Subject: Mobile laser welding cell for small fabrication shops

Hello,

Our customers are shops with five to thirty people who weld brackets, frames and enclosures in short runs. They can't find enough welders, and a fixed robot line makes no sense for them. We want to offer a mobile laser welding cell: a collaborative six-axis arm on a cart that also carries the laser source and the shielding gas. We expect to sell 100 a year.

The laser is 2 kW. The arm must carry 10 kg and, without its head, reach at least 1.2 m from the shoulder, because some shops will move it to other tools. Its tool flange must be ISO 9409-1-50-4-M6. It should repeat a path within 0.1 mm. Clamped parts may lie 2 mm away from where the program expects them. A typical seam runs 150 mm, round a right-angled corner of 50 mm radius, and 80 mm on, without stopping. Most welds need no filler, but leave provision for wire up to 1.6 mm.

Parts up to 700 x 600 mm are clamped on the cart itself, with the 28 mm fixture tooling that shops already own (28 mm holes on a 100 mm grid). The work surface should be 800 to 1050 mm above the floor.

Two people push the cell between bays and over door sills. It must pass a doorway 1.2 m wide and 2.0 m high, fit a goods lift 1.7 m deep, and weigh under 500 kg with its gas, a standard 40 litre argon cylinder of 219 mm diameter. Supply is 230 V single phase, 50 A.

There is grinding dust and spatter everywhere, so the arm's joints need IP54. The cell works in a laser-safe room, and opening the room's door must stop beam and arm.

To sell at a price these shops can pay, it should cost us no more than 35,000 euros to build.

Regards,
Product management, welding equipment

## Design

## What the brief asks of the arm and the cart

- **Lifting.** 10 kg at 1.35 m is 10 x 9.81 x 1.35 = 132 N m at the shoulder. With the arm's own links I estimate 280 N m there and 130 N m at the elbow.
- **Path.** 0.1 mm at full reach rules out backlash: one arc minute at 1350 mm is already 0.39 mm.
- **Tipping.** With the wheels trailed inward the support line is 305 mm from the middle. 440 x 9.81 x 0.305 = 1316 N m holds the cart down, against 459 N m at the shoulder drive's peak.
- **Supply.** The whole cell draws 9000 / 230 = 39 A.

## Where the arm stands

| Option | Result |
|---|---|
| Arm on its own pedestal | Every move of the cart loses the position between arm and fixture |
| Arm in the middle of the table | 572 - 110 = 462 mm of depth in front of the foot; a 600 mm part doesn't fit |
| Arm 260 mm behind the middle | 722 mm of depth and 850 mm of width: chosen |

The top is 850 x 1200 x 15 mm, with 53 holes of 28 H8. A 25 mm plate would add 76 kg and bring the cell to 516 kg, over the limit. The top is screwed to ten post caps that are faced to one plane after the frame is welded. Welding it on would pull it out of flat.

## One joint design in three sizes

A cell needs six joints. The cost aim speaks for one design, with the same brake (but for its disc spring), encoders and board behind the three bigger motors and a smaller set behind the three wrist motors. Planetary gears are cheaper but have backlash, so each joint has a hollow strain wave reducer with its own crossed roller bearing, which carries the link. Lasting torque is the lesser of the reducer's limit and motor torque x ratio x 0.75.

| | J1, J2 | J3 | J4 to J6 |
|---|---|---|---|
| Motor x ratio x 0.75 | 3.2 x 120: 288 N m | 1.6 x 120: 144 N m | 0.5 x 100: 38 N m |
| Reducer, average / peak | 281 / 459 N m | 140 / 217 N m | 51 / 70 N m |
| Needed | about 280 N m (J2) | about 130 N m | 21 N m: 5.9 kg of head at 0.37 m from J4 |

At 150°/s J2's motor has to give 281 x 2.62 / 0.75 = 982 W. Before its own losses that is 20 A of the 24 A that the 48 V supply gives.

**Brake.** A spring drops a bronze pin between the six claws of a star on the motor shaft. The star is clamped between two bronze washers and slips at 3.9 N m on J1 and J2. That is 468 N m at the output before the gear's own losses, over the reducer's repeated peak of 459. Whether the gear survives a power cut at speed must be settled with its maker, or the disc spring made weaker.

## Joining closed links

Screws can't be put in from inside a closed link. So they stand loose in the port, keyholes in the next flange pass over their heads, the link is twisted by 10°, and a spanner tightens them through an open groove in the side, 7 mm wide (6.5 at the elbow, 5 at the wrist). Twelve M6 at about 9 kN hold 12 x 9000 x 0.15 x 0.063 = 1020 N m by friction, against 459. A nylon ring and a rubber band then close it.

The links are 6061 tubes, 100 x 4 and 76 x 3 mm, with turned or cast ends bonded in. Welded ends would pull the axes out of parallel. At J2's peak the bored end of the upper tube sees 459,000 / 24,700 = 19 MPa, and its bond 459,000 / (π x 46.5² x 18) = 3.8 MPa in shear. The bond's life under heat and changing load is to be tested.

## Bringing light, gas and wire to the head

The joints' own leads run through the hollow shafts, whose cable tubes have bores of 13 and 8 mm. The head's bundle is 34 mm thick, so it runs outside. It is clamped under the cart's rear beam, hangs in a loop, slides through a trumpet on the rack, is tied to the upper arm, and slides in rings on the forearm.

From the bundle's clamp the fibre arches over to its plug. An upright arch would be 169 mm wide and bend it to a radius of 84 mm. The usual limit is 100, and a 2 kW fibre that breaks there can start a fire. A clamp set farther out would cost bundle, of which only 50 mm are spare between upper arm and head. So the arch leans out over the head's face, away from wrist and forearm: √(169² + 144²) = 222 mm wide, with a radius of 111 mm. Both its ends ride on the head, so the arm's moves don't bend it. Whether the free fibre keeps 100 mm all along is to be tested.

The head is folded back beside the wrist, on a foot plate long enough for its upright to swing past the J5 module. Two mirrors swing the beam. A seam sensor looks 62 mm ahead of it and, on straight runs, corrects the path for parts that lie off. The focus is 10 mm below the tip, so the nozzle stays clear of the work.

## How each family is made at 100 cells a year

| Pieces | Material | Process | What it asks of the shape |
|---|---|---|---|
| Six joint housings | A356 | sand cast, then bored | one core; all drive seats in one set-up |
| Link ends, wrist spacer, foot | 6061-T6 | turned from thick tube | round; keyholes and slots milled |
| Output flanges, motor shafts | 7075-T6 | turned | two chuckings |
| Caps | PC-ABS | injection moulded | 1° draft, all drawn along the axis |
| Cover rings | PA12 | sintered | no tool for three diameters |
| Brake stars | spring steel | laser cut from hardened strip | flat |
| Frame | S235 | sawn tube 40 x 40 x 3, welded | square and mitred cuts |
| Panels | DC01, 2 mm | laser cut, folded | tabs with rivet nuts |
| Top | S355 | laser cut, faced, reamed | holes cut under size |

A large housing milled from solid would start as nearly 12 kg of billet. Die casting tools don't pay at 100 to 300 of a size.

**Bought:** reducers, motors, bearings, encoders, air-cooled laser source, head, controller, screens, castors (250 kg each) and switchgear. The laser has 298 mm of free space behind it for its air.

## Building and servicing it

1. Weld and coat the frame. Fit castors, cabinet, controller, laser, top, rack, screens and gas cylinder.
2. Build each joint aside: drive from the front, then brake, encoders and board from behind.
3. Couple foot, joints and links from the base outward.
4. Fit the head, dress the bundle, and prove the stops.

A joint comes off by the band, ring, locating screw and coupling screws at each of its two couplings. Its board lies under a cap with three screws.

## Check against the brief

| Target | Verdict |
|---|---|
| 10 kg payload | To be tested: J2 needs about 280 N m of its lasting 281 at full reach, and J4's 38 N m hold 10 kg only to about 0.35 m from its axis. Links and bundle must be weighed first; if J2 needs more, it takes a larger reducer and motor |
| Reach 1.2 m | Met by the bare arm: 647 + 600.5 + 102.5 = 1350 mm |
| ISO flange | Met: four M6 on 50 mm, pilot 63 mm |
| Collaborative arm | Not shown: contact forces are to be worked out and measured to ISO/TS 15066 |
| 0.1 mm repeatability; parts 2 mm off | To be tested. In the corner the sensor looks √(62² + 50²) - 50 = 30 mm beside the seam, so the program first runs the path backward with the beam off. The sensor then sees 150 - 62 = 88 mm of the first leg and 80 - 62 = 18 mm of the second, and the right-angled corner is laid between them. If its readings are 0.1 mm out, the corner is missed by up to 0.1 + 121 x 0.2 / 88 = 0.4 mm instead of 2. The scan costs 230 / 115 + 9 x 0.12 = 3.1 s a seam |
| Seam round a corner | Met at the front of the table: 200 mm, R 50, 100 mm, with about 96° of J6's 180° |
| Filler wire | Provision only, to 1.6 mm: feeder, guide and a clamp on the nozzle; the wire tip is fitted for the job |
| 700 x 600 mm parts, 28 mm tooling | Met for room: 850 x 722 mm in front of the foot. Bolts made for 25 mm tables may need 10 mm spacers on this top, which is to be tried. Reach to seams all over such a part is to be worked out pose by pose, then tested: the corner seam ends 653 mm from J1's axis with the elbow almost at its 150°, so the head's bracket may have to change |
| Work height | Met: 930 mm, within 800 to 1050 |
| Doorway and lift | Met with the arm parked: about 1.01 m wide with the pendant hung, 1.79 high, 1.5 long |
| Under 500 kg | Met by estimate: 440 kg |
| Pushed by two over door sills | To be tested, with ramps. On 100 mm wheels alone, from rest, a sill of only 10 mm asks 280 x 9.81 x 30 / 40 = 2060 N at the rear axle, which I estimate to carry 280 kg with the cylinder behind it. That is too much for two people. So two loose wedges of hard rubber come with each cell, one for each side of a sill: 900 mm wide, 200 long and 20 high, with a thin front edge. They are bought, and the model below doesn't contain them. For a lower sill they are sawn off at its height. At 1 in 10 they ask 280 x 9.81 / 10 = 275 N plus rolling drag, which is to be tested |
| 2 kW laser | Met: bought source and head of 2 kW |
| 40 litre cylinder | Met: 219 mm, in a ring of 225 mm and a strap |
| 230 V, 50 A | Met: 39 A at 9 kW, and 36 + 6 + 1 = 43 A with laser, arm controller and supplies all at their limits |
| IP54 joints | To be tested |
| Room door | Met once the room's own door switch is plugged in: a two-channel safety relay stops laser and arm |
| 35,000 euros | Not costed, which must be done before release; served by the shared joint design, sand castings, sawn tube and an air-cooled source |

**Trade-offs that stay open:**

- With this head the controller keeps the elbow between 45° and 150°. The wrist then gets no farther than 1153 mm from the shoulder, and seams close to the arm are limited.
- A closed frame takes two halves; the buyer is to be asked if that will do.
- The brake claws leave about 0.4° of play, so at full reach the arm can settle about 9 mm from J2's play when the power goes, and about 15 mm with that of the elbow and wrist. The nozzle has only 10 mm, so the brake star needs more claws.
- The arm's end stops are in software only. Unless the controller's limits prove safety-rated, the joints need hard ones.

design.py (build123d, millimetres) builds the pieces and their assembly, and ends with product, the parts list, where each made piece names the folder of its shop programs. Its other words: bodies: what moves as one, the first standing still; joins: how the copies of a body hold; joints: a tree, each at 0 in the pose drawn; stops: copies that meet at the end of a range; couples: gears, screws, belts and cables; springs: their two ends; cables: drawn only; order: each copy with the way it comes from, and how far; show: about six seconds of the product at work; yearly: how many are made in a year; spec: the ratings, loads, sizes and flows of such a product; drives: what moves each axis; tools: tool points with their payload; unit: two parts of one bought reducer or screw. Part 1 of 6:

FILE: design.py
"""Cobot laser welding cell: a six-axis arm with an oscillating head, on a cart that carries the laser source and the gas."""

import math
from dataclasses import dataclass, replace
from functools import cache

from build123d import *


UP, DOWN, RIGHT, LEFT, BACK, FRONT = (0, 0, 1), (0, 0, -1), (1, 0, 0), (-1, 0, 0), (0, 1, 0), (0, -1, 0)
ON, UNDER = (Align.CENTER, Align.CENTER, Align.MIN), (Align.CENTER, Align.CENTER, Align.MAX)
PITCH = {2.5: 0.45, 3: 0.5, 4: 0.7, 5: 0.8, 6: 1, 8: 1.25, 10: 1.5, 12: 1.75, 16: 1, 20: 1.5, 21.8: 1.8, 22: 1, 24: 1, 28: 1.8, 32: 1.5, 80: 2.3}
CLEAR = {2.5: 2.9, 3: 3.4, 4: 4.5, 5: 5.5, 6: 6.6, 8: 9, 10: 11}
SLIP, TWIST_PLAY, BOND, LEAD_IN = 0.04, 0.1, 0.06, 0.5  # play of a pilot, of a coupling and of a bonded seat; chamfer
REAMED, REAMER_ROOM = 0.1, 0.6  # what a reamer takes off a side, and the drilled hole under its tip
DOWEL_TRAVEL = 1  # by how much a dowel's slot is longer than wide
PRESS, SEAT, SQUEEZE, STRETCH = 0.03, 0.01, 0.03, 2  # interference of a dowel and of a bearing's seat; share by which a rubber bush is over size; how far a band is under size

# ---- Arm: axes and pose
SHOULDER_HEIGHT, UPPER_ARM, FOREARM, FLANGE_REACH = 163, 647, 600.5, 94
ELBOW_INSET, WRIST_OFFSET = 123.5, 127.8
J1, J2, J3, J4, J5, J6 = 0, 31, 144, 23, 90, -75
J6_ZERO = 120  # where J6's encoder reads 0: in the middle of the head's free swing
CELL_LIMITS = {"J1": (-65, 120), "J2": (-60, 45), "J3": (45, 150), "J4": (0, 75), "J5": (45, 135), "J6": (-90, 90)}  # the controller's safe limits with this head and bundle
TRAVEL, ELBOW_TRAVEL, GEAR_EFFICIENCY = 175, 168, 0.75  # at 170 degrees of the elbow, the wrist would meet the shoulder
ARM_Y = 260


@dataclass(frozen=True)
class Rear:
    """What stands behind the motor: rotor bearing, brake, encoders and driver. The two bigger joints share it"""

    name: str
    bearing: tuple  # number, bore, outside, width, inner ring's outside
    shaft_bore: float
    tube: tuple  # cable tube: outside, wall
    tube_bearing: tuple  # round the tube's rear end: number, bore, outside, width, inner ring's outside
    star: tuple  # radii of root and tips; width of a claw, carried on to the axis; radius of its blend
    flats: float  # across the two flats that drive the clutch washers
    clutch: tuple  # outside of the washers, fitted height of the disc spring
    pin_radius: float
    ring_d: float
    pillar_radius: float
    pillar_m: float
    plate_d: float
    board_d: float
    lead_hole: tuple  # radius of its place, diameter
    motor_plug: tuple  # pitch, thickness, hole of a pin, amperes
    sleeve: float  # length of the plug's sleeve
    dowel_radius: float
    wire: float  # outside of the 48 V leads
    mouths: tuple  # x of the terminals' mouths, beside the board's middle and by its notch

    tail = property(lambda rear: rear.bearing[1] - 1)
    plate_bore = property(lambda rear: rear.clutch[0] + 2)


BIG = Rear("Big", (6805, 25, 37, 7, 28.8), 19.5, (18, 2.5), (6802, 15, 24, 5, 17.8), (15.5, 30, 10, 5), 22, (40, 1.2), 27, 38, 48, 4, 108, 106, (36.5, 8), (7, 8, 2, 40), 5, 41, 3, (-13, 41))
WRIST = Rear("Wrist", (6803, 17, 26, 5, 19.9), 12.6, (12, 2), (6800, 10, 19, 5, 12.8), (11, 21.5, 7, 4), 14.8, (28, 0.8), 20, 26, 33, 3, 76, 75, (26.5, 5.5), (4.6, 5.5, 1.4, 15), 16.5, 29, 1.8, (-10, 28.5))


@dataclass(frozen=True)
class Reducer:
    """A hollow strain wave unit of the high-torque kind, with its own crossed roller bearing"""

    size: int
    flange: tuple  # diameter, thickness, bolt circle, screws, thread, screw length
    body: tuple  # diameter, depth behind the seat
    output: tuple  # diameter, height before the seat, bolt circle, screws, thread, screw length
    input: tuple  # diameter, length behind the body, bolt circle, thread, screw length
    shaft: tuple  # outside, bore
    ratio: int
    torque: tuple  # allowed as a lasting average, repeated peak
    grams: tuple  # case, output, wave generator, rollers, seal


@dataclass(frozen=True)
class Motor:
    """A frameless 48 V torque motor"""

    d: float
    stack: float
    end_turns: float
    gap_d: float
    bore: float
    slots: int
    poles: int
    torque: tuple  # rated, peak
    rpm: int
    grams: tuple  # stack, windings, rotor


@dataclass(frozen=True)
class Module:
    """One size of joint. Its z runs from the coupling face to the cap, and its side port looks along x."""

    name: str
    d: float
    wall: float
    front: float  # width of the coupling's gap, where the housing begins
    port_d: float
    port_x: float
    port_z: float
    rim_z: float  # the slanted rear rim, on the axis
    top: float
    rim: float  # thickness of the keyhole flange
    hub: float
    pilot: tuple  # diameter, length
    bolts: tuple  # bolt circle, count, thread, length, keyhole
    locator: tuple  # thread, length
    window: float
    stack_z: float
    deck: float
    upper_pillar: float
    speed: float
    disc_spring: tuple  # thickness, free height, newtons as fitted
    reducer: Reducer
    motor: Motor
    rear: Rear
    lead_slot: float = 0  # how far the way of the motor's leads is drawn out, to lie over the end turns

    seat = property(lambda s: s.hub + s.reducer.output[1])
    body_end = property(lambda s: s.seat + s.reducer.body[1])
    input_end = property(lambda s: s.body_end + s.reducer.input[1])
    stack_end = property(lambda s: s.stack_z + s.motor.stack)
    recess = property(lambda s: s.deck - RECESS)
    lip = property(lambda s: s.recess - LIP)
    bearing_z = property(lambda s: s.lip - WASHER - s.rear.bearing[3])
    plate_top = property(lambda s: s.deck + PLATE)
    board_z = property(lambda s: s.plate_top + PILLAR)
    boss_z = property(lambda s: s.board_z + BOARD + s.upper_pillar)
    shaft_end = property(lambda s: s.plate_top + ENCODER)
    clutch_z = property(lambda s: s.plate_top + CLUTCH_Z)
    tube_end = property(lambda s: s.plate_top + LOWER_PILLAR + s.rear.tube_bearing[3] + 1)
    rated = property(lambda s: min(s.reducer.torque[0], round(s.motor.torque[0] * s.reducer.ratio * GEAR_EFFICIENCY)))
    flange_d = property(lambda s: s.d - 4 * COVER)
    sleeve_r = property(lambda s: s.motor.d / 2 + s.wall + 1)
    room_r = property(lambda s: s.d / 2 - s.wall)


LARGE = Module("Large", 149, 5, 13, 145, 96, 101, 163, 195, 6, 14, (110, 6), (126, 12, 6, 18, 12.5), (4, 20), 28, 86, 130, 25, 150, (0.8, 1.8, 600),
               Reducer(32, (142, 11, 132, 12, 5, 20), (115, 32.5), (97, 25, 72, 16, 5, 20), (54, 7, 45, 4, 10), (44, 36), 120, (281, 459), (2990, 900, 400, 58, 10)),
               Motor(100, 20, 6, 75, 62, 24, 28, (3.2, 8), 3000, (340, 285, 236)), BIG, lead_slot=6)
MEDIUM = Module("Medium", 122, 4.5, 11, 118, 70, 81, 131, 159, 4.5, 11, (88, 6), (102, 10, 5, 14, 10.5), (4, 16), 22, 74, 112, 10, 150, (0.6, 1.6, 275),
                Reducer(25, (110, 9, 102, 12, 4, 16), (90, 27.5), (76, 21, 57, 16, 4, 16), (42, 6, 35.5, 3, 8), (35, 29), 120, (140, 217), (1390, 420, 190, 28, 6)),
                Motor(85, 15, 5.5, 63, 51, 18, 20, (1.6, 4), 3000, (189, 180, 138)), BIG)
SMALL = Module("Small", 88, 3.5, 9, 85, 48.5, 54, 97, 128, 4, 8, (62, 5), (71, 10, 3, 10, 7.5), (3, 12), 16, 55, 85, 8, 180, (0.4, 1.1, 120),
               Reducer(17, (80, 7, 74, 12, 3, 12), (62, 21), (52, 15, 40, 12, 3, 12), (30, 5, 25, 2.5, 8), (24, 19), 100, (51, 70), (535, 170, 90, 9, 3)),
               Motor(60, 10, 4.5, 43, 33, 18, 20, (0.5, 1.3), 4000, (68, 70, 54)), WRIST)
SLANT, COVER, BAND = 15, 1.5, 3
RIM_BEAD = (1, 4)  # round the rim of a wrist housing: how far it stands out, and its width
GASKET, SEAM = 3, 2  # the foam under a cap, and the gap to which the three screws squeeze it
CAP_WALL, CAP_DRAFT, CAP_GROOVE, CAP_GROOVE_PITCH = 2.5, 1, 3, 7
TWIST, SPIGOT_WALL, PORT_RIB, CAST_R = 10, 3, 4, 2  # bayonet coupling and cored pockets
RECESS, LIP, WASHER, PLATE, PILLAR, BOARD, ENCODER = 5, 2.5, 0.8, 4, 20, 1.6, 4  # stack behind the motor
LOWER_PILLAR, SPIDER, SPIDER_ARM, SHORT_STUD = 11, 3, 7, 6  # the encoder plate: its height, thickness and arms; stud of a cap's pillar
MIDDLE_PILLAR = PILLAR - LOWER_PILLAR - SPIDER
PILLAR_ANGLES, BRAKE_ANGLE, READER_ANGLES, LEAD_ANGLE = (60, 180, 300), 138, (240, 0), 86
PLATE_DOWEL, PLATE_DOWEL_ANGLES = (3, 8), (200, 325)
STAR, STAR_GAP, CLAWS, CLAW_TIP, STAR_PLAY = 2, 1.5, 6, (1.2, 0.5), 0.2  # brake star; a claw's tip: width, radius
CLUTCH_WASHER, TAIL_THREAD = 1, 9.5  # the thread runs 1.8 or more past the seated nut, and ends before the star
CLUTCH_Z = -PLATE - STAR_GAP - STAR - CLUTCH_WASHER
DISC_Z = CLUTCH_Z + STAR + 2 * CLUTCH_WASHER
PIN_D, PIN_HEAD, PIN_STROKE, EARS, EAR = 5, 1.5, 3.5, 10, 2.5  # brake pin, and the ears of solenoid and readers
PLUNGER, SPRING_LENGTH, READER_GAP = (7, 7), 7.5, 0.3  # the gap is set with a feeler, in the play of the ears' holes
INPUT_SCREWS, CABLE_NOTCH = 4, (14, 7)
UPPER_TUBE, FORE_TUBE, SOCKET = (100, 4), (76, 3), 18  # outside and wall; depth of the link ends in them
TUBE_SKIM, LINK_BOND, LINK_PIN = 0.5, 0.1, (5, 8)  # cut that trues a tube's bore; play for the epoxy; the pin that clocks each end
LOWER_FLARE, UPPER_FLARE, FORE_FLARE, ELBOW_NECK = 80, 60, 55, 90
TIE, TIE_ANGLES, UPPER_TIES, FORE_TIES = (9, 1.5), (45, 125), (130, 330), (300, 400)  # cable ties: width and thickness, side of the bundle, places along each link
GUIDE_PLAY = 2  # round the bundle in the forearm's guide rings
FOOT_D, FOOT_FLANGE, FOOT_PCD, FOOT_DOWEL, FOOT_SOCKET_Z, FOOT_SOCKET_ANGLE = 220, 14, 188, 8, 32, 240
ISO_PILOT, ISO_RECESS, ISO_PCD, ISO_PIN = 63, 31.5, 50, 6  # ISO 9409-1-50-4-M6
BRACKET_RECESS = ISO_PILOT + 0.05  # F8, so that pilot and pin go in together
TOOL_FLOOR, TOOL_BOARD_D, TOOL_BOARD_PCD, TOOL_SOCKET_Z, TOOL_PLUG_X = -24, 58, 50, -12, -14
FOOT_HEIGHT, TOOL_END = SHOULDER_HEIGHT - LARGE.port_z, FLANGE_REACH - SMALL.port_z
UPPER_SPAN, FORE_SPAN = UPPER_ARM - LARGE.port_x - MEDIUM.port_x, FOREARM - SMALL.port_x
FORE_DROP, SPACER = ELBOW_INSET - MEDIUM.port_z, WRIST_OFFSET - SMALL.port_z - SMALL.port_x

# ---- Head: z up, its face toward -y
HEAD_AT = (-32, -118, 7)  # its origin, from the tool flange: so far out that the upright swings past the J5 module
HEAD_X, HEAD_Y, HEAD_Z, HEAD_WALL = (-24, 76), (-200, -104), (44, 210), 4
BEAM_Y, FIBRE_AT, MIRROR_Z, NOSE_Z, NOZZLE_Z, TIP_Z = -172, (54, -140), 105, -4, -112, -154
NOZZLE_D, NOZZLE_CLAMP_Z = 27, -64
BRACKET, FOOT_PLATE, PAD, BUSH_FLANGE, OUTRIGGER, FOOT_SINK, UPRIGHT_SCREW = 12, 15, 2, 2, 8, 5, 30
HEAD_WASHER, HEAD_DOWEL, HEAD_DOWELS = (5.3, 15, 1.2), (4, 16), [(10, 56), (42, 166)]  # ISO 7093; two ceramic dowels, bonded into the upright, where they cure with the head on them
STAND_OFF, MIRROR = 10, 2  # from the tip to the focus: the nozzle never touches the work; thickness of a scanning mirror
FOCUS_Z = TIP_Z - STAND_OFF
LENS_R = round(0.45 * (HEAD_Z[0] + HEAD_WALL - FOCUS_Z))  # plano-convex, of fused silica with an index of 1.45
UPRIGHT_Y = HEAD_Y[1] + PAD
UPRIGHT_BACK, UPRIGHT_Z = UPRIGHT_Y + BRACKET, (FOOT_SINK - HEAD_AT[2], 204)
HEAD_SCREWS = [(x, z) for x in (-9, 61) for z in (56, 166)]
UPRIGHT_SCREWS, OUTRIGGER_SCREWS, BUNDLE_SCREWS = (-10, 26, 62), [(-8, 76), (-8, 120)], [(40, 196), (64, 196)]
SENSOR_AT, SENSOR_TILT, SENSOR, SENSOR_PLUGS = (-84, 138), 16, (36, 40, 130), (9, -3)  # its plugs: power, data
GUIDE_AT, GUIDE_TILT, GUIDE, GUIDE_KNOB = (-126, 104), 12, (48, 32, 108), (14, -4)
CAMERA_AT, BUNDLE_POST, BUNDLE_BAR, BUNDLE_D = (141, -150), (182, 196, 240), (189, 203, 15), 34
BUNDLE_R, BUNDLE_GRIP, BUNDLE_TAIL = 3 * BUNDLE_D, 33, 25  # its tightest bend; the bore to which a clamp squeezes its sleeve; how far it runs on past the head's clamp
CLAMP_REACH, CLAMP_WIDTH, CLAMP_WALL, PINCH = 27, 32, 6, (28, 9, 3)  # the head's clamp; its pinch screw: from the bore's middle, half the lugs' height, the slit

# ---- Cart
TOP, TOP_Z, TOP_CORNER, TOP_NOTCH = (850, 1200, 15), 930, 15, (265, 28)
GRID, GRID_HOLE, GRID_COUNT, GRID_Y = 100, 28, (7, 8), -475  # the 28 mm fixture system: holes of 28 H8 on a grid of 100
GRID_CHAMFER, GRID_THREAD, STOPS_AT = 1, 8, [(-250, 225), (-335, 545)]  # threads for light clamps lie between the holes; two screws stand in the top as stops
TUBE, TUBE_WALL, TUBE_CORNER = 40, 3, 4
TRAY_Z, TRAY, TRAY_BACK, SHELF = 170, 3, 760, (8, 250, 872)  # shelf under the cylinder
POST_X, POST_YS, STUB_X, POST_CAP = 358, (-545, 130, 480), 150, 10
ROOF_Z, SKIN, TAB, TAB_HOLE, RELIEF = 846, 2, 27, 15, 2
SKIN_X, SKIN_FRONT, SKIN_BACK, BAY_LEFT, BAY_RIGHT, DOOR_Y, DOOR_GAP = 420, -595, 590, -300, 205, (-381, 421), 2
LATCH_YS, LATCH_Z, LATCH_HOLE, BUTTON_Y, BUTTON_ZS, BUTTON_HOLE = (-319, 378), 775, 9, -452, (757, 673, 592), 22.3
GRILLE_AT, GRILLE, GRILLE_HOLE = (294, 258), 156, 124
BAR_D, BAR_HALF, BAR_Y, BAR_Z, BAR_SOCKET = 32, 280, -610, 880, 15
CASTOR_X, CASTOR_YS, CASTOR_HOLES, CASTOR_PAD, WHEEL, TRAIL = 340, (-505, 555), 72, (90, 110, 8), (100, 38), 35
RACK_TOP, RACK_FOOT, RACK_PLATE = 1125, 874, (498, 3)
HOLDER_X, HOLDER_BACK, HOLDER_Z, HOLDER = 322, 760, (934, 1120), 3
BOTTLE_AT, BOTTLE_D, BOTTLE_TOP, STRAP = (129, 749.5), 219, 1455, 30
BOTTLE_RING, DOOR_MAGNET = (225, 231, 0, 30), (16, 20)
SCREEN, SCREEN_AT, SCREEN_TILT, SCREEN_PIVOT = (328, 30, 226), (209, 470, 1211), 18, 58
SCREEN_ARM, SCREEN_ARM_AT, SCREEN_ARM_RISE, SCREEN_ARM_LENGTH = 30, (360, 990), 52, 280
SCREEN_LUG, CLIP, CLIP_ALONG = (100, 76), (5, 1.2, 10.5, 10, 4), 40  # lug: length, between its screws; clip: bore, band, reach of its screw, width, thread
STRAIN_CLIP, BUNDLE_X, LOOP_Y, LOOP_Z = (BUNDLE_GRIP, 2.5, 30, 25, 6), -160, 795, 620  # the clip under the rear beam; where the bundle leaves the laser; the middle of its hanging loop's bend
TRUMPET, TRUMPET_X, TRUMPET_DROP, TRUMPET_FOOT = (40, 85, 100, 4), -260, 44, (110, 6)  # throat, radius of the flare, length, wall; its axis under the rack's rail; between its screws, thickness
MONITOR, MONITOR_AT, MONITOR_LIFT, PANE_ROOM = (196, 33, 162), (200, 340), 12, 1.2
PENDANT, PENDANT_AT, PENDANT_TILT, HOOK_Z, HOOK_WIDTH = (250, 40, 180), (490, 682, 1042), 9, 1085, 100
PENDANT_LEAD, COIL_AT, COIL_R, COIL_TURNS = 6, (-270, 640), 80, 5.5  # the pendant's lead; its spare length lies coiled on the controller
LASER, LASER_AT, LASER_DOOR_Z, LASER_SLOPE = (318, 670, 590), (-79, -465), 450, 50
CONTROLLER, CONTROLLER_AT, FEEDER, FEEDER_AT = (390, 255, 370), (-185, 503), (150, 400, 340), (305, -330)  # 300 stay free behind the laser for its air
DIN_Y, DIN_Z, BULKHEAD_TOP, BULKHEAD_HOLES, INLET_AT = (-358, 80), 680, 800, [(315 + 45 * k, 580) for k in range(5)], (290, 300)
BOX_Y, BOX_Z, BOX_DEPTH, BOX_WALL, BOX_RIM = (-375, 105), (560, 800), 123, 1.5, 15  # the closed box round the switchgear
MAIN_SWITCH_AT, MAIN_SWITCH, ROOM_SOCKET_AT = (300, 690), (70, 90, 70), (310, 785)  # on the back of the rear column
SWITCH_SCREWS, SWITCH_PLATE, SWITCH_SHAFT = [(x, y) for x in (-24, 24) for y in (-24, 24)], 4, (6, 20)  # its four-hole mount, 48 x 48; the handle's plate; its square shaft
MAINS_D, GLAND, EARTH_STUD, LUG_REACH = 20, 32, (11, 1, 10), 22  # cord and its gland; flange, its height and the length of a stud
BASE_Z, UNDER_TOP, RAIL_X = TRAY_Z - TRAY - TUBE, TOP_Z - TOP[2], (TOP[0] - TUBE) / 2
TOP_BACK, SKIN_HEIGHT = TOP[1] / 2, ROOF_Z - TRAY_Z
RACK_Y = TOP_BACK + TUBE / 2


# ---- Tools of the drawing board
def sin(a):
    return math.sin(math.radians(a))


def cos(a):
    return math.cos(math.radians(a))


def tan(a):
    return math.tan(math.radians(a))


def polar(r, angle, z=0):
    return (r * cos(angle), r * sin(angle), z)


def circle_of(pcd, count, z=0, start=None):
    """Evenly spaced places; the first lies half a step off x, unless start is given."""
    return [polar(pcd / 2, (180 / count if start is None else start) + 360 * k / count, z) for k in range(count)]


def facing(point, way):
    """A place whose z looks along way."""
    return Plane(origin=point, z_dir=way).location


def outline(corners, plane=Plane.XY):
    """A face through corners (x, y) or (x, y, radius)."""
    with BuildSketch(plane) as face:
        with BuildLine():
            Polyline([c[:2] for c in corners], close=True)
        make_face()
        for x, y, radius in (c for c in corners if len(c) > 2 and c[2]):
            fillet(face.vertices().sort_by_distance((x, y, 0))[0], radius)
    return face.sketch


def half_section(points):
    """The face to revolve about z, through (r, z); (r, z, radius) is reached by an arc."""
    with BuildSketch(Plane.XZ) as face:
        with BuildLine():
            for a, b in zip(points, [*points[1:], points[0]]):
                RadiusArc(a[:2], b[:2], b[2]) if len(b) > 2 else Line(a[:2], b[:2])
        make_face()
    return face.sketch


def ring_section(inside, outside, z0, z1):
    return half_section([(inside / 2, z0), (outside / 2, z0), (outside / 2, z1), (inside / 2, z1)])


def block(xs, ys, zs, mode=Mode.ADD):
    with Locations((min(xs), min(ys), min(zs))):
        Box(abs(xs[1] - xs[0]), abs(ys[1] - ys[0]), abs(zs[1] - zs[0]), align=Align.MIN, mode=mode)


def rod(start, way, d, length, mode=Mode.ADD):
    with Locations(facing(start, way)):
        Cylinder(d / 2, length, align=ON, mode=mode)


@dataclass(frozen=True)
class Holes:
    """Holes from the points at, along way. A tapped one has d as its thread and depth as the thread's; if blind, its core goes on."""

    at: list
    way: tuple
    d: float
    depth: float
    tapped: bool = False
    through: bool = False
    reamed: bool = False
    sink: float = 0
    fine: float = 0  # a pitch other than the usual one

    pitch = property(lambda h: h.fine or PITCH[h.d])
    core = property(lambda h: round(h.d - h.pitch, 2))
    core_depth = property(lambda h: h.depth + (0 if h.through else 1.6 * h.pitch))


def clearance(at, way, m, depth):
    return Holes(at, way, CLEAR[m], depth, through=True)


def tapped(at, way, m, engaged):
    """A blind thread for a screw that goes in so far."""
    return Holes(at, way, m, engaged + 1.5 * PITCH[m], tapped=True)


def tapped_through(at, way, m, depth):
    return Holes(at, way, m, depth, tapped=True, through=True)


def nut_seats(at, way, m, wall):
    """Holes for rivet nuts, countersunk so that the small heads lie flush."""
    return Holes(at, way, RIVET_NUT[m][0], wall, through=True, sink=RIVET_NUT[m][1])


def drill(*patterns):
    for holes in patterns:
        with Locations(*[facing(p, holes.way) for p in holes.at]):
            Cylinder(holes.d / 2, holes.depth, align=ON, mode=Mode.SUBTRACT)
            if holes.tapped and not holes.through:
                Cylinder(holes.core / 2, holes.core_depth, align=ON, mode=Mode.SUBTRACT)
            if holes.reamed and not holes.through:
                Cylinder(holes.d / 2 - REAMED, holes.depth + REAMER_ROOM, align=ON, mode=Mode.SUBTRACT)
            if holes.sink:
                Cone(holes.sink / 2, holes.d / 2, (holes.sink - holes.d) / 2, align=ON, mode=Mode.SUBTRACT)


@dataclass(frozen=True)
class DowelSlot:
    """Takes the second dowel of a pair, and points at the first, so that their distance needn't match. It runs down from the pair's face."""

    pair: list
    width: float
    depth: float

    at = property(lambda s: s.pair[1:])
    plane = property(lambda s: Plane(s.pair[1], Vector(s.pair[0]) - s.pair[1], UP))


def cut_dowel_slot(slot):
    with BuildSketch(slot.plane) as face:
        SlotCenterToCenter(DOWEL_TRAVEL, slot.width)
    extrude(face.sketch, -slot.depth, mode=Mode.SUBTRACT)


def threads(*patterns, male=False):
    """The same holes, as a bought unit lists them."""
    return [{"male": male, "d": h.d, "pitch": h.pitch, "from": list(p), "to": list(Vector(p) + Vector(h.way) * h.depth)} for h in patterns for p in h.at]


# ---- Standard parts
CAP_HEAD = {2.5: (4.5, 2), 3: (5.5, 2.5), 4: (7, 3), 5: (8.5, 4), 6: (10, 5), 8: (13, 6), 10: (16, 8)}  # head, key
BUTTON_HEAD = {3: (5.7, 1.65, 2), 4: (7.6, 2.2, 2.5), 5: (9.5, 2.75, 3), 6: (10.5, 3.3, 4)}  # head, height, key
HEX_HEAD = {3: (5.5, 2), 4: (7, 2.8), 5: (8, 3.5), 6: (10, 4), 8: (13, 5.3)}  # across flats, height
RIVET_NUT = {4: (6, 6.9, 8.7, 4.5, 4.7), 5: (7, 7.9, 9.8, 5.5, 5.6), 6: (9, 9.9, 11.2, 6.5, 7.2)}  # hole, head, length as set, thread, bore of the neck
STEEL_WASHER = {3: (7, 0.5), 5: (10, 1), 6: (12, 1.6)}  # outside, thickness
NYLON_WASHER = {3: (3.2, 7, 0.5), 4: (4.3, 9, 0.8)}  # bore, outside, thickness


def hexagon(across, z):
    with BuildSketch(Plane.XY.offset(z)) as face:
        RegularPolygon(across / 2, 6, major_radius=False)
    return face.sketch


@cache
def make_screw(standard, m, length):
    shank = [(0, -length), (0.38 * m, -length), (m / 2, 0.12 * m - length)]
    with BuildPart() as screw:
        if standard == "ISO4762":
            head, key = CAP_HEAD[m]
            revolve(half_section([*shank, (m / 2, 0), (head / 2, 0), (head / 2, 0.9 * m), (0.45 * head, m), (0, m)]), Axis.Z)
            extrude(hexagon(key, m), -0.55 * m, mode=Mode.SUBTRACT)
        elif standard == "ISO7380":
            head, height, key = BUTTON_HEAD[m]
            revolve(half_section([*shank, (m / 2, 0), (head / 2, 0), (head / 2, 0.15 * height), (0.65 * key, height, -0.6 * head), (0, height)]), Axis.Z)
            extrude(hexagon(key, height), -0.6 * height, mode=Mode.SUBTRACT)
        elif standard == "ISO4017":
            revolve(half_section([*shank, (m / 2, 0), (0, 0)]), Axis.Z)
            extrude(hexagon(HEX_HEAD[m][0], 0), HEX_HEAD[m][1])
        elif standard == "ISO10642":
            revolve(half_section([*shank, (m / 2, -0.62 * m), (1.12 * m, 0), (0, 0)]), Axis.Z)
            extrude(hexagon(0.6 * m, 0), -0.44 * m, mode=Mode.SUBTRACT)
        else:
            revolve(half_section([*shank, (m / 2, 0), (0, 0)]), Axis.Z)
            extrude(hexagon(m / 2, 0), -0.8 * m, mode=Mode.SUBTRACT)
    return screw.part


@cache
def make_coupling_screw(m, length):
    """With a captive hardened washer, which spreads the clamping force over the keyhole's edges; z = 0 is the washer's underside."""
    outside, thick = STEEL_WASHER[m]
    with BuildPart() as screw:
        revolve(half_section([(0, thick - length), (0.38 * m, thick - length), (m / 2, 0.12 * m + thick - length), (m / 2, 0), (outside / 2, 0), (outside / 2, thick), (0, thick)]), Axis.Z)
        extrude(hexagon(HEX_HEAD[m][0], thick), HEX_HEAD[m][1])
    return screw.part


def make_nut(m, height):
    with BuildPart() as nut:
        extrude(hexagon(HEX_HEAD[m][0], 0), height)
        Hole(m / 2)
    return nut.part


@cache
def make_rivet_nut(m):
    """As set, without the collar that folds up behind the sheet"""
    hole, head, length, thread, neck = RIVET_NUT[m]
    with BuildPart() as nut:
        revolve(half_section([(m / 2, -length), (hole / 2, -length), (hole / 2, (hole - head) / 2), (head / 2, 0), (neck / 2, 0), (neck / 2, thread - length), (m / 2, thread - length)]), Axis.Z)
    return nut.part


def make_ring(inside, outside, z0, z1):
    with BuildPart() as ring:
        revolve(ring_section(inside, outside, z0, z1), Axis.Z)
    return ring.part


def make_door_magnet():
    with BuildPart() as magnet:
        Cylinder(DOOR_MAGNET[0] / 2, DOOR_MAGNET[1], align=ON)
    return magnet.part


def make_dowel(d, length):
    with BuildPart() as dowel:
        Cylinder(d / 2, length, align=ON)
        chamfer(dowel.edges().filter_by(GeomType.CIRCLE), 0.1 * d)
    return dowel.part


def pillar_threads(m, length, stud):
    return threads(Holes([(0, 0, 0)], DOWN, m, stud), male=True) + threads(pillar_hole(m, length))


def pillar_hole(m, length):
    return Holes([(0, 0, length)], DOWN, m, min(8, length - 1))


def make_pillar(m, length, stud):
    with BuildPart() as pillar:
        extrude(hexagon(HEX_HEAD[m][0], 0), length)
        Cylinder(m / 2, stud, align=UNDER)
        drill(pillar_hole(m, length))
    return pillar.part


# ---- The bayonet coupling. A port has its face on z = 0 and looks up; a keyhole flange lies on it.
def port_of(s):
    return Pos(s.port_x, 0, s.port_z) * Rot(0, 90, 0)


def locator_angle(s):
    return 360 / s.bolts[1] * math.ceil(s.bolts[1] / 4)


def locator_z(s):
    return 2.5 - s.pilot[1] - (0.25 if s.locator[0] == 3 else 0)


def port_holes(s, at=Pos()):
    """The ring of threads in a port's face, and the locating screw's thread in its rim."""
    pcd, count, m, length, _ = s.bolts
    angle, place = locator_angle(s), lambda p: tuple((at * Pos(p)).position)
    way = lambda v: tuple(Vector(place(v)) - at.position)
    return (tapped([place(p) for p in circle_of(pcd, count)], way(DOWN), m, length - STEEL_WASHER[m][1] - s.rim),
            tapped_through([place(polar(s.port_d / 2 + 1, angle, locator_z(s)))], way(polar(-1, angle)), s.locator[0], (s.port_d - s.pilot[0]) / 2 + 1.5))


def pilot_bore(s, z=0):
    """(r, z) of a port's pilot bore, from its mouth inward."""
    r = s.pilot[0] / 2
    return [(r + LEAD_IN, z), (r, z - LEAD_IN), (r, z - s.pilot[1] - 0.5)]


def spigot_and_rim(s):
    """(r, z) outside a keyhole flange, from the spigot's tip to the back of the rim."""
    r = (s.pilot[0] - TWIST_PLAY) / 2
    return [(r - LEAD_IN, -s.pilot[1]), (r, LEAD_IN - s.pilot[1]), (r, 0), (s.flange_d / 2 - LEAD_IN, 0), (s.flange_d / 2, LEAD_IN), (s.flange_d / 2, s.rim)]


def cut_keyholes(s):
    """Keyholes for the hexagon heads, and the notch that the locating screw enters"""
    pcd, count, m, _, wide = s.bolts
    with BuildSketch() as keyholes:
        for k in range(count):
            angle = 360 * (k + 0.5) / count
            SlotArc(Edge.make_circle(pcd / 2, start_angle=angle, end_angle=angle + TWIST), CLEAR[m])
            with Locations(polar(pcd / 2, angle + TWIST)):
                Circle(wide / 2)
    extrude(keyholes.sketch, s.rim, mode=Mode.SUBTRACT)
    with Locations(Rot(0, 0, locator_angle(s)) * Pos(s.pilot[0] / 2 - 4, 0, -0.5)):
        Box(12, s.locator[0] + 0.1, s.pilot[1], align=UNDER, mode=Mode.SUBTRACT)


def make_cover_ring(s):
    """Slit, so that it springs over the flange once the screws are tight."""
    with BuildPart() as ring:
        revolve(ring_section(s.flange_d, s.flange_d + 2 * COVER, 0, s.front - 0.5), Axis.Z)
        block((0, s.d), (-0.5, 0.5), (0, s.front), Mode.SUBTRACT)
    return ring.part


def make_band(s):
    """At its free size, under that of the cover ring on which it is stretched."""
    bore = s.d - 2 * COVER - STRETCH
    return make_ring(bore, bore + 2 * BAND, 0, s.front - 1)


# ---- Joint housing and cap
def rim_plane(s, lift=0):
    return (Plane.XY.offset(s.rim_z).rotated((0, -SLANT, 0))).offset(lift)


def housing_bores(s):
    """(r, z) of the stepped bore from the front: skirt, reducer seat, stator seat, room of the windings, bearing seat."""
    skirt, body, stator, bearing = s.reducer.flange[0] / 2 + 0.25, (s.reducer.body[0] + SLIP) / 2, (s.motor.d + BOND) / 2, (s.rear.bearing[2] + 0.02) / 2
    wall = s.bearing_z - 1
    return [(skirt, s.front), (skirt, s.seat), (body + LEAD_IN, s.seat), (body, s.seat + LEAD_IN), (body, s.body_end + 1), (stator + LEAD_IN, s.body_end + 1),
            (stator, s.body_end + 1 + LEAD_IN), (stator, s.stack_end), (stator - 1.5, s.stack_end), (stator - 1.5, wall), (bearing + LEAD_IN, wall),
            (bearing, wall + LEAD_IN), (bearing, s.lip), (bearing - 2, s.lip), (bearing - 2, s.recess)]


def housing_holes(s):
    """Threads for the reducer, threads for the pillars, the way of the motor's leads, and the seats of the brake plate's dowels."""
    _, thick, pcd, count, m, length = s.reducer.flange
    radius, d = s.rear.lead_hole
    return (tapped(circle_of(pcd, count, s.seat), UP, m, length - thick),
            tapped([polar(s.rear.pillar_radius, a, s.deck) for a in PILLAR_ANGLES], DOWN, s.rear.pillar_m, 2 * s.rear.pillar_m),
            Holes([polar(radius, LEAD_ANGLE, s.deck)], DOWN, d, s.deck - s.bearing_z + 1, through=True),
            Holes([polar(s.rear.dowel_radius, a, s.deck) for a in PLATE_DOWEL_ANGLES], DOWN, PLATE_DOWEL[0] - PRESS, PLATE_DOWEL[1] - PLATE, reamed=True))


@cache
def housing_skin(s, stock=0):
    """The T: barrel and side port, blended. stock lengthens its three ends."""
    with BuildPart() as skin:
        with Locations((0, 0, s.front - stock)):
            Cylinder(s.d / 2, s.top + 20, align=ON)
        rod((0, 0, s.port_z), RIGHT, s.port_d, s.port_x + stock)
        fillet([e for e in skin.edges() if e.geom_type not in (GeomType.CIRCLE, GeomType.LINE)], s.d / 40)
        if s is SMALL:
            with BuildPart():
                rod((0, 0, s.port_z), UP, s.d + 2 * RIM_BEAD[0], s.top)
                split(bisect_by=rim_plane(s, -RIM_BEAD[1]), keep=Keep.TOP)
        split(bisect_by=rim_plane(s, stock), keep=Keep.BOTTOM)
    return skin.part


@cache
def housing_rooms(s, stock=0):
    """What the core leaves: the rear room, three pockets round the motor, the ribbed pockets of the port, and the cable window"""
    floor = s.port_z - s.window / 2 - 2
    with BuildPart() as pockets:
        rod((0, 0, s.port_z), RIGHT, s.pilot[0] - 4, s.port_x + stock)
        with Locations((0, 0, s.port_z)):
            Cylinder(s.d / 2 - 1.5, s.d + 20, mode=Mode.SUBTRACT)
        with BuildSketch(Plane(port_of(s)).offset(stock - s.pilot[1] - 0.5)):
            with PolarLocations(s.pilot[0] / 4, 6, start_angle=30):
                Rectangle(s.pilot[0] / 2, PORT_RIB)
            Circle(s.window / 2 + PORT_RIB)
        extrude(amount=-s.port_x, mode=Mode.SUBTRACT)
    with BuildPart() as rooms:
        with BuildSketch(Plane.XY.offset(floor)) as bays:
            Circle(s.room_r - 0.5)
            Circle(s.sleeve_r, mode=Mode.SUBTRACT)
            with PolarLocations(s.d / 4, 3, start_angle=PILLAR_ANGLES[0]):
                Rectangle(s.d / 2, 3 * s.rear.pillar_m, mode=Mode.SUBTRACT)
            fillet(bays.vertices(), CAST_R + 0.3)
        extrude(amount=s.deck + stock - floor)
        fillet(rooms.edges().group_by(Axis.Z)[0], CAST_R)
        rod((s.sleeve_r + 0.5, 0, s.port_z), RIGHT, s.window, s.port_x - s.sleeve_r - 1)
        rod((0, 0, s.deck + stock), UP, 2 * s.room_r, s.top - s.deck)
        add(pockets.part)
    return rooms.part


def make_housing(s):
    with BuildPart() as housing:
        add(housing_skin(s))
        add(housing_rooms(s), mode=Mode.SUBTRACT)
        star_room = s.rear.star[1] + 1.5
        revolve(half_section([(0, s.front), *housing_bores(s), (star_room, s.recess), (star_room, s.deck), (0, s.deck)]), Axis.Z, mode=Mode.SUBTRACT)
        with BuildPart(mode=Mode.PRIVATE) as pilot:
            revolve(half_section([(0, 0), *pilot_bore(s), (0, pilot_bore(s)[-1][1])]), Axis.Z)
        add(port_of(s) * pilot.part, mode=Mode.SUBTRACT)
        drill(*housing_holes(s), *port_holes(s, port_of(s)))
        if s.lead_slot:
            with BuildSketch(Plane.XY.offset(s.deck)):
                with PolarLocations(s.rear.lead_hole[0] + s.lead_slot / 2, 1, start_angle=LEAD_ANGLE):
                    SlotCenterToCenter(s.lead_slot, s.rear.lead_hole[1])
            extrude(amount=-housing_holes(s)[2].depth, mode=Mode.SUBTRACT)
    return housing.part


def cap_bosses(s):
    """Places of the three bosses, their diameter, and that of the wells in which the screw heads lie on their sealing washers."""
    well = NYLON_WASHER[s.rear.pillar_m][1] + 0.4
    return [polar(s.rear.pillar_radius, a, s.boss_z) for a in PILLAR_ANGLES], well + 3.6, well


def cap_section(s, inset):
    low, radius = s.rim_z - s.d / 2 * tan(SLANT) - 2, s.d / 2 - inset
    return outline([(0, low), (radius, low), (radius - (s.top - inset - low) * tan(CAP_DRAFT), s.top - inset, 6 - inset), (0, s.top - inset)], Plane.XZ)


def cap_boss_solids(s):
    places, boss, _ = cap_bosses(s)
    high = s.top - s.boss_z - 1
    return [Pos(p) * Solid.make_cone(boss / 2, boss / 2 + high * tan(CAP_DRAFT), high) for p in places]


def cap_hollows(s):
    """The wells of the screw heads, and the screws' holes."""
    places, _, well = cap_bosses(s)
    deep, hole = s.top - s.boss_z - 2, CLEAR[s.rear.pillar_m] / 2
    with BuildPart(mode=Mode.PRIVATE) as pin:
        revolve(half_section([(0, 0), (hole, 0), (hole, 2), (well / 2, 2), (well / 2 + deep * tan(CAP_DRAFT), deep + 2), (0, deep + 2)]), Axis.Z)
    return [Pos(p) * pin.part for p in places]


def make_cap(s):
    places, boss, _ = cap_bosses(s)
    bosses, hollows = cap_boss_solids(s), cap_hollows(s)
    with BuildPart() as cap:
        revolve(cap_section(s, 0), Axis.Z)
        revolve(cap_section(s, CAP_WALL), Axis.Z, mode=Mode.SUBTRACT)
        split(bisect_by=rim_plane(s, SEAM), keep=Keep.TOP)
        add(bosses)
        add(hollows, mode=Mode.SUBTRACT)
        if s.rear is BIG:
            with BuildSketch(Plane.XY.offset(s.top)):
                with GridLocations(CAP_GROOVE_PITCH, 0, 2 * round(s.d / 2 / CAP_GROOVE_PITCH) - 7, 1):
                    Rectangle(CAP_GROOVE, s.d)
                Circle(s.d / 2 - 12, mode=Mode.INTERSECT)
                with Locations(*[p[:2] for p in places]):
                    Circle(boss / 2 + 2, mode=Mode.SUBTRACT)
            extrude(amount=-0.8, mode=Mode.SUBTRACT)
    return cap.part


def make_gasket(s):
    """At its free thickness; it is stuck to the cap's rim."""
    with BuildPart() as gasket:
        with BuildSketch():
            Ellipse((s.d / 2 - 0.5) / cos(SLANT), s.d / 2 - 0.5)
            Ellipse(s.room_r / cos(SLANT), s.room_r, mode=Mode.SUBTRACT)
        extrude(amount=GASKET)
    return gasket.part


def make_cap_washer(rear):
    bore, outside, thick = NYLON_WASHER[rear.pillar_m]
    return make_ring(bore, outside, 0, thick)


# ---- Drive train of a joint
def output_flange_profile(s):
    """Outside from the spigot to the back, and inside from the back to the spigot."""
    centring, tube, spigot = (s.reducer.output[0] + SLIP) / 2, s.rear.tube_bearing[1] / 2, s.pilot[0] / 2 - SPIGOT_WALL
    return ([*spigot_and_rim(s), (centring + 3, s.rim), (centring + 3, s.hub + 1.5)],
            [(centring + LEAD_IN, s.hub + 1.5), (centring, s.hub + 1.5 - LEAD_IN), (centring, s.hub), (tube + LEAD_IN, s.hub), (tube, s.hub - LEAD_IN), (tube, 0), (spigot, 0), (spigot, -s.pilot[1])])


def output_holes(s):
    _, _, pcd, count, m, _ = s.reducer.output
    return clearance(circle_of(pcd, count), UP, m, s.hub)


def make_output_flange(s):
    outside, inside = output_flange_profile(s)
    with BuildPart() as flange:
        revolve(half_section(outside + inside), Axis.Z)
        cut_keyholes(s)
        drill(output_holes(s))
    return flange.part


def cable_tube_profile(s):
    """Both ends are turned: the front is pressed into the output flange, and the rear carries the output ring and its ball bearing."""
    body, front, rear, ring_z = s.rear.tube[0] / 2, (s.rear.tube_bearing[1] + PRESS) / 2, (s.rear.tube_bearing[1] + SEAT) / 2, s.plate_top + ENCODER + 2
    return [(front - 0.3, 0), (front, 0.3), (front, s.hub), (body, s.hub), (body, ring_z), (front, ring_z), (front, ring_z + ENCODER), (rear, ring_z + ENCODER + 1), (rear, s.tube_end - 0.3), (rear - 0.3, s.tube_end)]


def make_cable_tube(s):
    bore = s.rear.tube[0] / 2 - s.rear.tube[1]
    with BuildPart() as tube:
        revolve(half_section([(bore, 0), *cable_tube_profile(s), (bore, s.tube_end)]), Axis.Z)
    return tube.part


def make_tube_bush(rear):
    d, wall = rear.tube
    bore = d / 2 - wall
    grip = bore * (1 + SQUEEZE)
    with BuildPart() as bush:
        revolve(half_section([(bore - 0.8, -5), (bore, -5), (grip, -4), (grip, 0), (bore + 0.7, 0), (bore + 0.7, 1.5), (bore, 1.5), (bore - 0.8, 0.7)]), Axis.Z)
    return bush.part


def motor_shaft_profile(s):
    """Outside from the collar to the tail, and inside from the tail to the collar."""
    collar, drum, journal, centring = s.motor.bore / 2 + 2.5, (s.motor.bore - BOND) / 2, (s.rear.bearing[1] + SEAT) / 2, (s.reducer.input[0] + SLIP) / 2
    start, clutch, end, tail, bore = s.input_end - 2, s.clutch_z, s.shaft_end, s.rear.tail / 2, s.rear.shaft_bore / 2
    return ([(collar, start), (collar, s.stack_z), (drum, s.stack_z), (drum, s.stack_end + 1 - LEAD_IN), (drum - LEAD_IN, s.stack_end + 1), (journal + 1, s.stack_end + 1),
             (journal + 1, s.bearing_z), (journal, s.bearing_z), (journal, clutch - 0.2), (journal - 0.2, clutch), (tail, clutch), (tail, end - 0.6), (tail - 0.6, end)],
            [(bore, end), (bore, s.input_end), (centring, s.input_end), (centring, start + LEAD_IN), (centring + LEAD_IN, start)])


def motor_shaft_holes(s):
    """Deep wells for the heads of the screws that hold it on the wave generator, and their holes."""
    _, _, pcd, m, length = s.reducer.input
    seat = s.input_end + length - 1.5 * m
    return (Holes(circle_of(pcd, INPUT_SCREWS, s.stack_end + 1), DOWN, CAP_HEAD[m][0] + 0.5, s.stack_end + 1 - seat), clearance(circle_of(pcd, INPUT_SCREWS, seat), DOWN, m, seat - s.input_end))


def tail_thread(rear, end):
    return Holes([(0, 0, end)], DOWN, rear.tail, TAIL_THREAD)


def make_motor_shaft(s):
    outside, inside = motor_shaft_profile(s)
    with BuildPart() as shaft:
        revolve(half_section(outside + inside), Axis.Z)
        drill(*motor_shaft_holes(s))
        for side in (-1, 1):
            block((side * s.rear.flats / 2, side * s.d), (-s.d, s.d), (s.clutch_z, s.top), Mode.SUBTRACT)
    return shaft.part


def reducer_levels(s):
    """Pitch radius of the teeth, their two ends, and the rollers' height and half width."""
    teeth_end = s.body_end - 0.2 * s.reducer.body[1]
    return 1.27 * s.reducer.size, teeth_end - 0.45 * s.reducer.size, teeth_end, s.seat - s.reducer.flange[1] / 2 - 2, s.reducer.size / 9


def reducer_threads(s):
    _, _, pcd, count, m, length = s.reducer.output
    _, _, in_pcd, in_m, _ = s.reducer.input
    return Holes(circle_of(pcd, count, s.hub), UP, m, length - s.hub + 2), Holes(circle_of(in_pcd, INPUT_SCREWS, s.input_end), DOWN, in_m, 1.5 * in_m + 0.8)


def make_reducer_case(s):
    """Outer race, circular spline and rear cover."""
    d, thick, pcd, count, m, _ = s.reducer.flange
    body, race, shaft = s.reducer.body[0] / 2, s.reducer.output[0] / 2 + 0.4, s.reducer.shaft[0] / 2 + 0.1
    pitch, z0, z1, z, w = reducer_levels(s)
    with BuildPart() as case:
        revolve(half_section([(race + 2, s.hub + 2), (body, s.hub + 2), (body, s.seat - thick), (d / 2, s.seat - thick), (d / 2, s.seat), (body, s.seat), (body, s.body_end - 0.8), (body - 0.8, s.body_end),
                              (shaft, s.body_end), (shaft, z1 + 1), (pitch + 0.2, z1 + 1), (pitch + 0.2, z0), (race, z0), (race, z + w), (race + w, z), (race, z - w), (race, s.hub + 5), (race + 2, s.hub + 5)]), Axis.Z)
        drill(clearance(circle_of(pcd, count, s.seat), DOWN, m, thick))
    return case.part


def make_reducer_output(s):
    """Inner race and flexspline."""
    race, shaft = s.reducer.output[0] / 2, s.reducer.shaft[0] / 2 + 0.1
    pitch, _, z1, z, w = reducer_levels(s)
    with BuildPart() as output:
        revolve(half_section([(shaft, s.hub), (race - LEAD_IN, s.hub), (race, s.hub + LEAD_IN), (race, z - w), (race - w, z), (race, z + w), (race, s.seat - 1), (pitch, s.seat - 1),
                              (pitch, z1), (pitch - 0.8, z1), (pitch - 0.8, s.seat - 1), (shaft, s.seat - 1)]), Axis.Z)
        drill(reducer_threads(s)[0])
    return output.part


def make_wave_generator(s):
    outside, bore, end = s.reducer.shaft[0] / 2, s.reducer.shaft[1] / 2, s.reducer.input[0] / 2
    pitch, z0, z1, _, _ = reducer_levels(s)
    with BuildPart() as generator:
        revolve(half_section([(bore, s.hub + 1), (outside, s.hub + 1), (outside, z0), (pitch - 0.9, z0), (pitch - 0.9, z1), (outside, z1), (outside, s.body_end + 0.3), (end, s.body_end + 0.3), (end, s.input_end), (bore, s.input_end)]), Axis.Z)
        drill(reducer_threads(s)[1])
    return generator.part


def make_crossed_rollers(s):
    race, (_, _, _, z, w) = s.reducer.output[0] / 2, reducer_levels(s)
    with BuildPart() as rollers:
        revolve(half_section([(race + 0.4 + w, z), (race + 0.25, z + w + 0.15), (race + 0.1 - w, z), (race + 0.25, z - w - 0.15)]), Axis.Z)
    return rollers.part


def make_lip_seal(s):
    race = s.reducer.output[0] / 2
    with BuildPart() as seal:
        revolve(half_section([(race + 2.4, s.hub + 2), (race + 2.4, s.hub + 5), (race + 1.6, s.hub + 5), (race + 1.6, s.hub + 3), (race + 0.03, s.hub + 4.5), (race + 0.03, s.hub + 3.6), (race + 1.2, s.hub + 2)]), Axis.Z)
    return seal.part


def stator_slots(s):
    depth = (s.motor.d - s.motor.gap_d) / 2 - 4.5
    with BuildSketch(Plane.XY.offset(s.stack_z)) as slots:
        with PolarLocations(s.motor.gap_d / 2 + 1.2 + depth / 2, s.motor.slots):
            Rectangle(depth, 1.7 * s.motor.gap_d / s.motor.slots)
    return slots.sketch


def make_stator(s):
    with BuildPart() as stator:
        revolve(ring_section(s.motor.gap_d, s.motor.d, s.stack_z, s.stack_end), Axis.Z)
        extrude(stator_slots(s), s.motor.stack, mode=Mode.SUBTRACT)
    return stator.part


def make_windings(s):
    with BuildPart() as windings:
        extrude(stator_slots(s), s.motor.stack)
        for z in (s.stack_z - s.motor.end_turns, s.stack_end):
            revolve(ring_section(s.motor.gap_d + 1, s.motor.d - 5, z, z + s.motor.end_turns), Axis.Z)
    return windings.part


def make_rotor(s):
    with BuildPart() as rotor:
        with BuildSketch(Plane.XY.offset(s.stack_z)):
            Circle(s.motor.gap_d / 2 - 0.6)
            Circle(s.motor.bore / 2, mode=Mode.SUBTRACT)
            with PolarLocations(s.motor.gap_d / 2, s.motor.poles):  # gaps between the magnets
                Rectangle(5, 1, mode=Mode.SUBTRACT)
        extrude(amount=s.motor.stack)
    return rotor.part


def make_bearing_inner(bearing):
    _, bore, _, width, split_d = bearing
    return make_ring(bore, split_d, 0, width)


def make_bearing_outer(bearing):
    _, _, outside, width, split_d = bearing
    return make_ring(split_d + 0.4, outside, 0, width)


def make_wave_washer(rear):
    return make_ring(rear.bearing[2] - 5, rear.bearing[2] - 0.4, 0, WASHER)


# ---- Brake, encoders and driver; z = 0 is the top of the brake plate
def make_brake_star(rear):
    """Free on the motor shaft's tail, between the two clutch washers. When the pin stops it at speed, the tapered claw springs under the blow, and the shaft slips on and is braked by friction."""
    (root, tip, width, blend), (narrow, radius) = rear.star, CLAW_TIP
    claw = outline([(0, -width / 2), (tip, -narrow / 2, radius), (tip, narrow / 2, radius), (0, width / 2)])
    with BuildPart() as star:
        with BuildSketch() as face:
            Circle(root)
            with PolarLocations(0, CLAWS, start_angle=BRAKE_ANGLE + 180 / CLAWS):
                add(claw)
            fillet(face.vertices().sort_by_distance((0, 0, 0))[:2 * CLAWS], blend)
            Circle((rear.tail + STAR_PLAY) / 2, mode=Mode.SUBTRACT)
        extrude(face.sketch, STAR)
    return star.part


def make_clutch_washer(rear):
    with BuildPart() as washer:
        with BuildSketch() as face:
            Circle(rear.clutch[0] / 2)
            with BuildSketch(mode=Mode.SUBTRACT):
                Circle((rear.tail + STAR_PLAY) / 2)
                Rectangle(rear.flats + STAR_PLAY, rear.clutch[0], mode=Mode.INTERSECT)
        extrude(face.sketch, CLUTCH_WASHER)
    return washer.part


def make_disc_spring(s):
    """As fitted. With a friction of 0.2 the clutch slips at 3.9, 1.8 and 0.55 N m in the three sizes: about the reducer's peak torque, and 1.6 times what gravity asks."""
    inside, outside, thick, high = s.rear.tail / 2 + 0.2, s.rear.clutch[0] / 2 - 2, s.disc_spring[0], s.rear.clutch[1]
    with BuildPart() as spring:
        revolve(half_section([(inside, high - thick), (outside - 0.5, 0), (outside, 0), (outside, thick), (inside + 0.5, high), (inside, high)]), Axis.Z)
    return spring.part


def reader_radius(rear):
    return rear.ring_d / 2 + READER_GAP + 5


def ear_places(rear):
    """Two screws each for the solenoid and the two readers."""
    seats = [(rear.pin_radius, BRAKE_ANGLE), *[(reader_radius(rear), a) for a in READER_ANGLES]]
    return [tuple((Rot(0, 0, a) * Pos(r, y, 0)).position) for r, a in seats for y in (-EARS, EARS)]


def brake_plate_slot(rear):
    return DowelSlot([polar(rear.dowel_radius, a) for a in PLATE_DOWEL_ANGLES], PLATE_DOWEL[0] + 0.02, PLATE)


def brake_plate_holes(rear):
    slot = brake_plate_slot(rear)
    return (tapped_through(ear_places(rear), DOWN, 2.5, PLATE), Holes([polar(rear.pin_radius, BRAKE_ANGLE)], DOWN, PIN_D, PLATE, through=True, reamed=True),
            Holes(slot.pair[:1], DOWN, slot.width, PLATE, through=True, reamed=True))


def brake_plate_blank(rear):
    with BuildSketch() as face:
        Circle(rear.plate_d / 2)
        Circle(rear.plate_bore / 2, mode=Mode.SUBTRACT)
        with Locations(*[polar(rear.pillar_radius, a) for a in PILLAR_ANGLES]):
            Circle(CLEAR[rear.pillar_m] / 2, mode=Mode.SUBTRACT)
        with Locations(polar(rear.lead_hole[0], LEAD_ANGLE)):
            Circle(rear.lead_hole[1] / 2, mode=Mode.SUBTRACT)
        with Locations((rear.plate_d / 2, 0)):
            RectangleRounded(2 * CABLE_NOTCH[1], CABLE_NOTCH[0], 2, mode=Mode.SUBTRACT)
    return face.sketch

def make_brake_plate(rear):
    with BuildPart() as plate:
        extrude(brake_plate_blank(rear), -PLATE)
        drill(*brake_plate_holes(rear))
        cut_dowel_slot(brake_plate_slot(rear))
    return plate.part


def make_motor_plug(rear):
    """Its sleeve takes the motor's leads through the brake plate, and its head holds their three sockets. The driver board's pins enter them as the board goes onto its pillars."""
    r, length, (pitch, thick, *_) = rear.lead_hole[1] / 2, rear.sleeve, rear.motor_plug
    with BuildPart() as plug:
        block((-1.4 * pitch, 1.4 * pitch), (-thick / 2, thick / 2), (0, PILLAR))
        revolve(half_section([(0, -length), (r - 0.3, -length), (r - 0.05, 0.5 - length), (r - 0.05, -PLATE), (r + PRESS / 2, -PLATE), (r + PRESS / 2, 0), (0, 0)]), Axis.Z)
        rod((0, 0, -length), UP, 2 * r - 1.1, length + PILLAR / 2, Mode.SUBTRACT)
        drill(Holes([(pitch * k, 0, PILLAR) for k in (-1, 0, 1)], DOWN, pitch / 2, PILLAR / 2 - 2))
    return plug.part


BRAKE_PIN = [(PIN_D / 2 - 0.5, -PLATE - 4), (PIN_D / 2 - 0.025, -PLATE - 3.5), (PIN_D / 2 - 0.025, 0), (3.4, 0), (3.4, PIN_HEAD), (1.5, PIN_HEAD), (1.5, PIN_HEAD + 4.6), (1.1, PIN_HEAD + 5)]


def make_brake_pin():
    with BuildPart() as pin:
        revolve(half_section([(0, BRAKE_PIN[0][1]), *BRAKE_PIN, (0, BRAKE_PIN[-1][1])]), Axis.Z)
    return pin.part


def ears():
    with BuildSketch() as face:
        SlotOverall(2 * EARS + 6, 6, rotation=90)
        with Locations((0, -EARS), (0, EARS)):
            Circle(CLEAR[2.5] / 2, mode=Mode.SUBTRACT)
    return face.sketch


def make_solenoid():
    plunger_top = PIN_HEAD + PLUNGER[1]
    with BuildPart() as case:
        extrude(ears(), EAR)
        Cylinder(6.5, plunger_top + SPRING_LENGTH + 1, align=ON)
        Cylinder(PLUNGER[0] / 2 + 0.05, plunger_top + PIN_STROKE, align=ON, mode=Mode.SUBTRACT)
        Cylinder(2.2, plunger_top + SPRING_LENGTH, align=ON, mode=Mode.SUBTRACT)
    return case.part


PLUNGER_THREAD = Holes([(0, 0, PIN_HEAD + 1.5)], UP, 3, 4.3)


def make_plunger():
    with BuildPart() as plunger:
        rod((0, 0, PIN_HEAD), UP, *PLUNGER)
        drill(PLUNGER_THREAD, Holes([(0, 0, PIN_HEAD)], UP, 3.2, 1.5))
    return plunger.part


def make_plunger_spring():
    return make_ring(3.4, 4, 0, SPRING_LENGTH)


def make_motor_ring(rear):
    """Its hub is the clutch's nut: screwed home on the shaft's end, it presses the disc spring to its fitted height."""
    bore, low = rear.tail / 2, DISC_Z + rear.clutch[1]
    with BuildPart() as ring:
        revolve(half_section([(bore, low), (bore + 2.5, low), (bore + 2.5, 1), (rear.ring_d / 2, 1), (rear.ring_d / 2, 1 + ENCODER), (rear.shaft_bore / 2, 1 + ENCODER), (rear.shaft_bore / 2, ENCODER), (bore, ENCODER)]), Axis.Z)
        drill(Holes(circle_of(rear.ring_d - 4.5, 2, 1 + ENCODER), DOWN, 2, 2))  # for a pin spanner
    return ring.part


def make_output_ring(rear):
    """Pressed against the cable tube's shoulder; a puller grips under its rim."""
    bore, hub = rear.tube_bearing[1] / 2, rear.tube_bearing[4] / 2
    with BuildPart() as ring:
        revolve(half_section([(bore, 2 + ENCODER), (rear.ring_d / 2, 2 + ENCODER), (rear.ring_d / 2, 2 + 2 * ENCODER), (hub, 2 + 2 * ENCODER), (hub, LOWER_PILLAR), (bore, LOWER_PILLAR)]), Axis.Z)
    return ring.part


def encoder_plate_seat(rear):
    return Holes([(0, 0, SPIDER)], DOWN, rear.tube_bearing[2] - SEAT, SPIDER, through=True, reamed=True)


def make_encoder_plate(rear):
    """Three arms on the pillars hold the cable tube's ball bearing, which keeps the output ring true to its reader."""
    with BuildPart() as plate:
        with BuildSketch() as face:
            Circle(rear.tube_bearing[2] / 2 + 3)
            with PolarLocations(rear.pillar_radius / 2, 3, start_angle=PILLAR_ANGLES[0]):
                Rectangle(rear.pillar_radius, SPIDER_ARM)
            with PolarLocations(rear.pillar_radius, 3, start_angle=PILLAR_ANGLES[0]):
                Circle(CLEAR[rear.pillar_m] / 2 + SPIDER)
                Circle(CLEAR[rear.pillar_m] / 2, mode=Mode.SUBTRACT)
        extrude(face.sketch, SPIDER)
        drill(encoder_plate_seat(rear))
    return plate.part


def make_reader(level):
    """A read head for the ring at that level, on a foot with two ears."""
    top = level * (1 + ENCODER)
    with BuildPart() as reader:
        extrude(ears(), EAR)
        block((-3, 5), (-6, 6), (0, top))
        block((-5, -3), (-6, 6), (top - ENCODER, top))
    return reader.part


def board_holes(rear):
    return [polar(rear.pillar_radius, a)[:2] for a in PILLAR_ANGLES], rear.pillar_m + 0.2, rear.tube[0] - 1


def bus_places(rear):
    """x of the terminals' mouths beside the middle and by the notch, and y of plus, minus and the CAN pair."""
    pitch = 5.08 if rear is BIG else 3.5
    return rear.mouths, (-pitch, 0, pitch / 2 + 5)


def plug_places(rear):
    """The sockets under the board: motor, brake and the two readers."""
    return polar(rear.lead_hole[0], LEAD_ANGLE), polar(rear.pin_radius + 8, BRAKE_ANGLE - 25), *[polar(reader_radius(rear), a) for a in READER_ANGLES]


def make_driver_board(rear):
    places, d, middle = board_holes(rear)
    with BuildPart() as board:
        with BuildSketch():
            Circle(rear.board_d / 2)
            Circle(middle / 2, mode=Mode.SUBTRACT)
            with Locations(*places):
                Circle(d / 2, mode=Mode.SUBTRACT)
            with Locations(plug_places(rear)[0][:2]), GridLocations(rear.motor_plug[0], 0, 3, 1):
                Circle(rear.motor_plug[2] / 2, mode=Mode.SUBTRACT)
            with Locations((rear.board_d / 2, 0)):
                RectangleRounded(2 * CABLE_NOTCH[1], CABLE_NOTCH[0], 2, mode=Mode.SUBTRACT)
        extrude(amount=BOARD)
    return board.part


# ---- Foot, links and tool end
FOOT_OUTSIDE = [(FOOT_D / 2 - 1, -FOOT_HEIGHT), (FOOT_D / 2, 1 - FOOT_HEIGHT), (FOOT_D / 2, FOOT_FLANGE - 2 - FOOT_HEIGHT), (FOOT_D / 2 - 2, FOOT_FLANGE - FOOT_HEIGHT),
                (LARGE.port_d / 2 + 4, FOOT_FLANGE - FOOT_HEIGHT), (LARGE.port_d / 2, FOOT_FLANGE + 4 - FOOT_HEIGHT, 4), (LARGE.port_d / 2, 0)]
FOOT_INSIDE = [*pilot_bore(LARGE)[:2], (LARGE.pilot[0] / 2, -18), (LARGE.port_d / 2 - 8, -18), (LARGE.port_d / 2 - 8, -FOOT_HEIGHT)]
FOOT_SOCKET = facing(polar(LARGE.port_d / 2 - 1.5, FOOT_SOCKET_ANGLE, FOOT_SOCKET_Z - FOOT_HEIGHT), polar(1, FOOT_SOCKET_ANGLE))
FOOT_SLOT = DowelSlot(circle_of(FOOT_PCD, 2, FOOT_FLANGE - FOOT_HEIGHT, 0), FOOT_DOWEL + 0.03, FOOT_FLANGE)
FOOT_HOLES = (clearance(circle_of(FOOT_PCD, 4, FOOT_FLANGE - FOOT_HEIGHT), DOWN, 10, FOOT_FLANGE),
              Holes(FOOT_SLOT.pair[:1], DOWN, FOOT_SLOT.width, FOOT_FLANGE, through=True, reamed=True))
FOOT_SOCKET_HOLES = (Holes([tuple((FOOT_SOCKET * Pos(0, 0, 1.5)).position)], polar(-1, FOOT_SOCKET_ANGLE), 25, 1.5), tapped_through([tuple(FOOT_SOCKET.position)], polar(-1, FOOT_SOCKET_ANGLE), 20, 8))


def make_foot():
    with BuildPart() as foot:
        revolve(half_section(FOOT_OUTSIDE + FOOT_INSIDE), Axis.Z)
        drill(*port_holes(LARGE), *FOOT_HOLES, *FOOT_SOCKET_HOLES)
        cut_dowel_slot(FOOT_SLOT)
    return foot.part
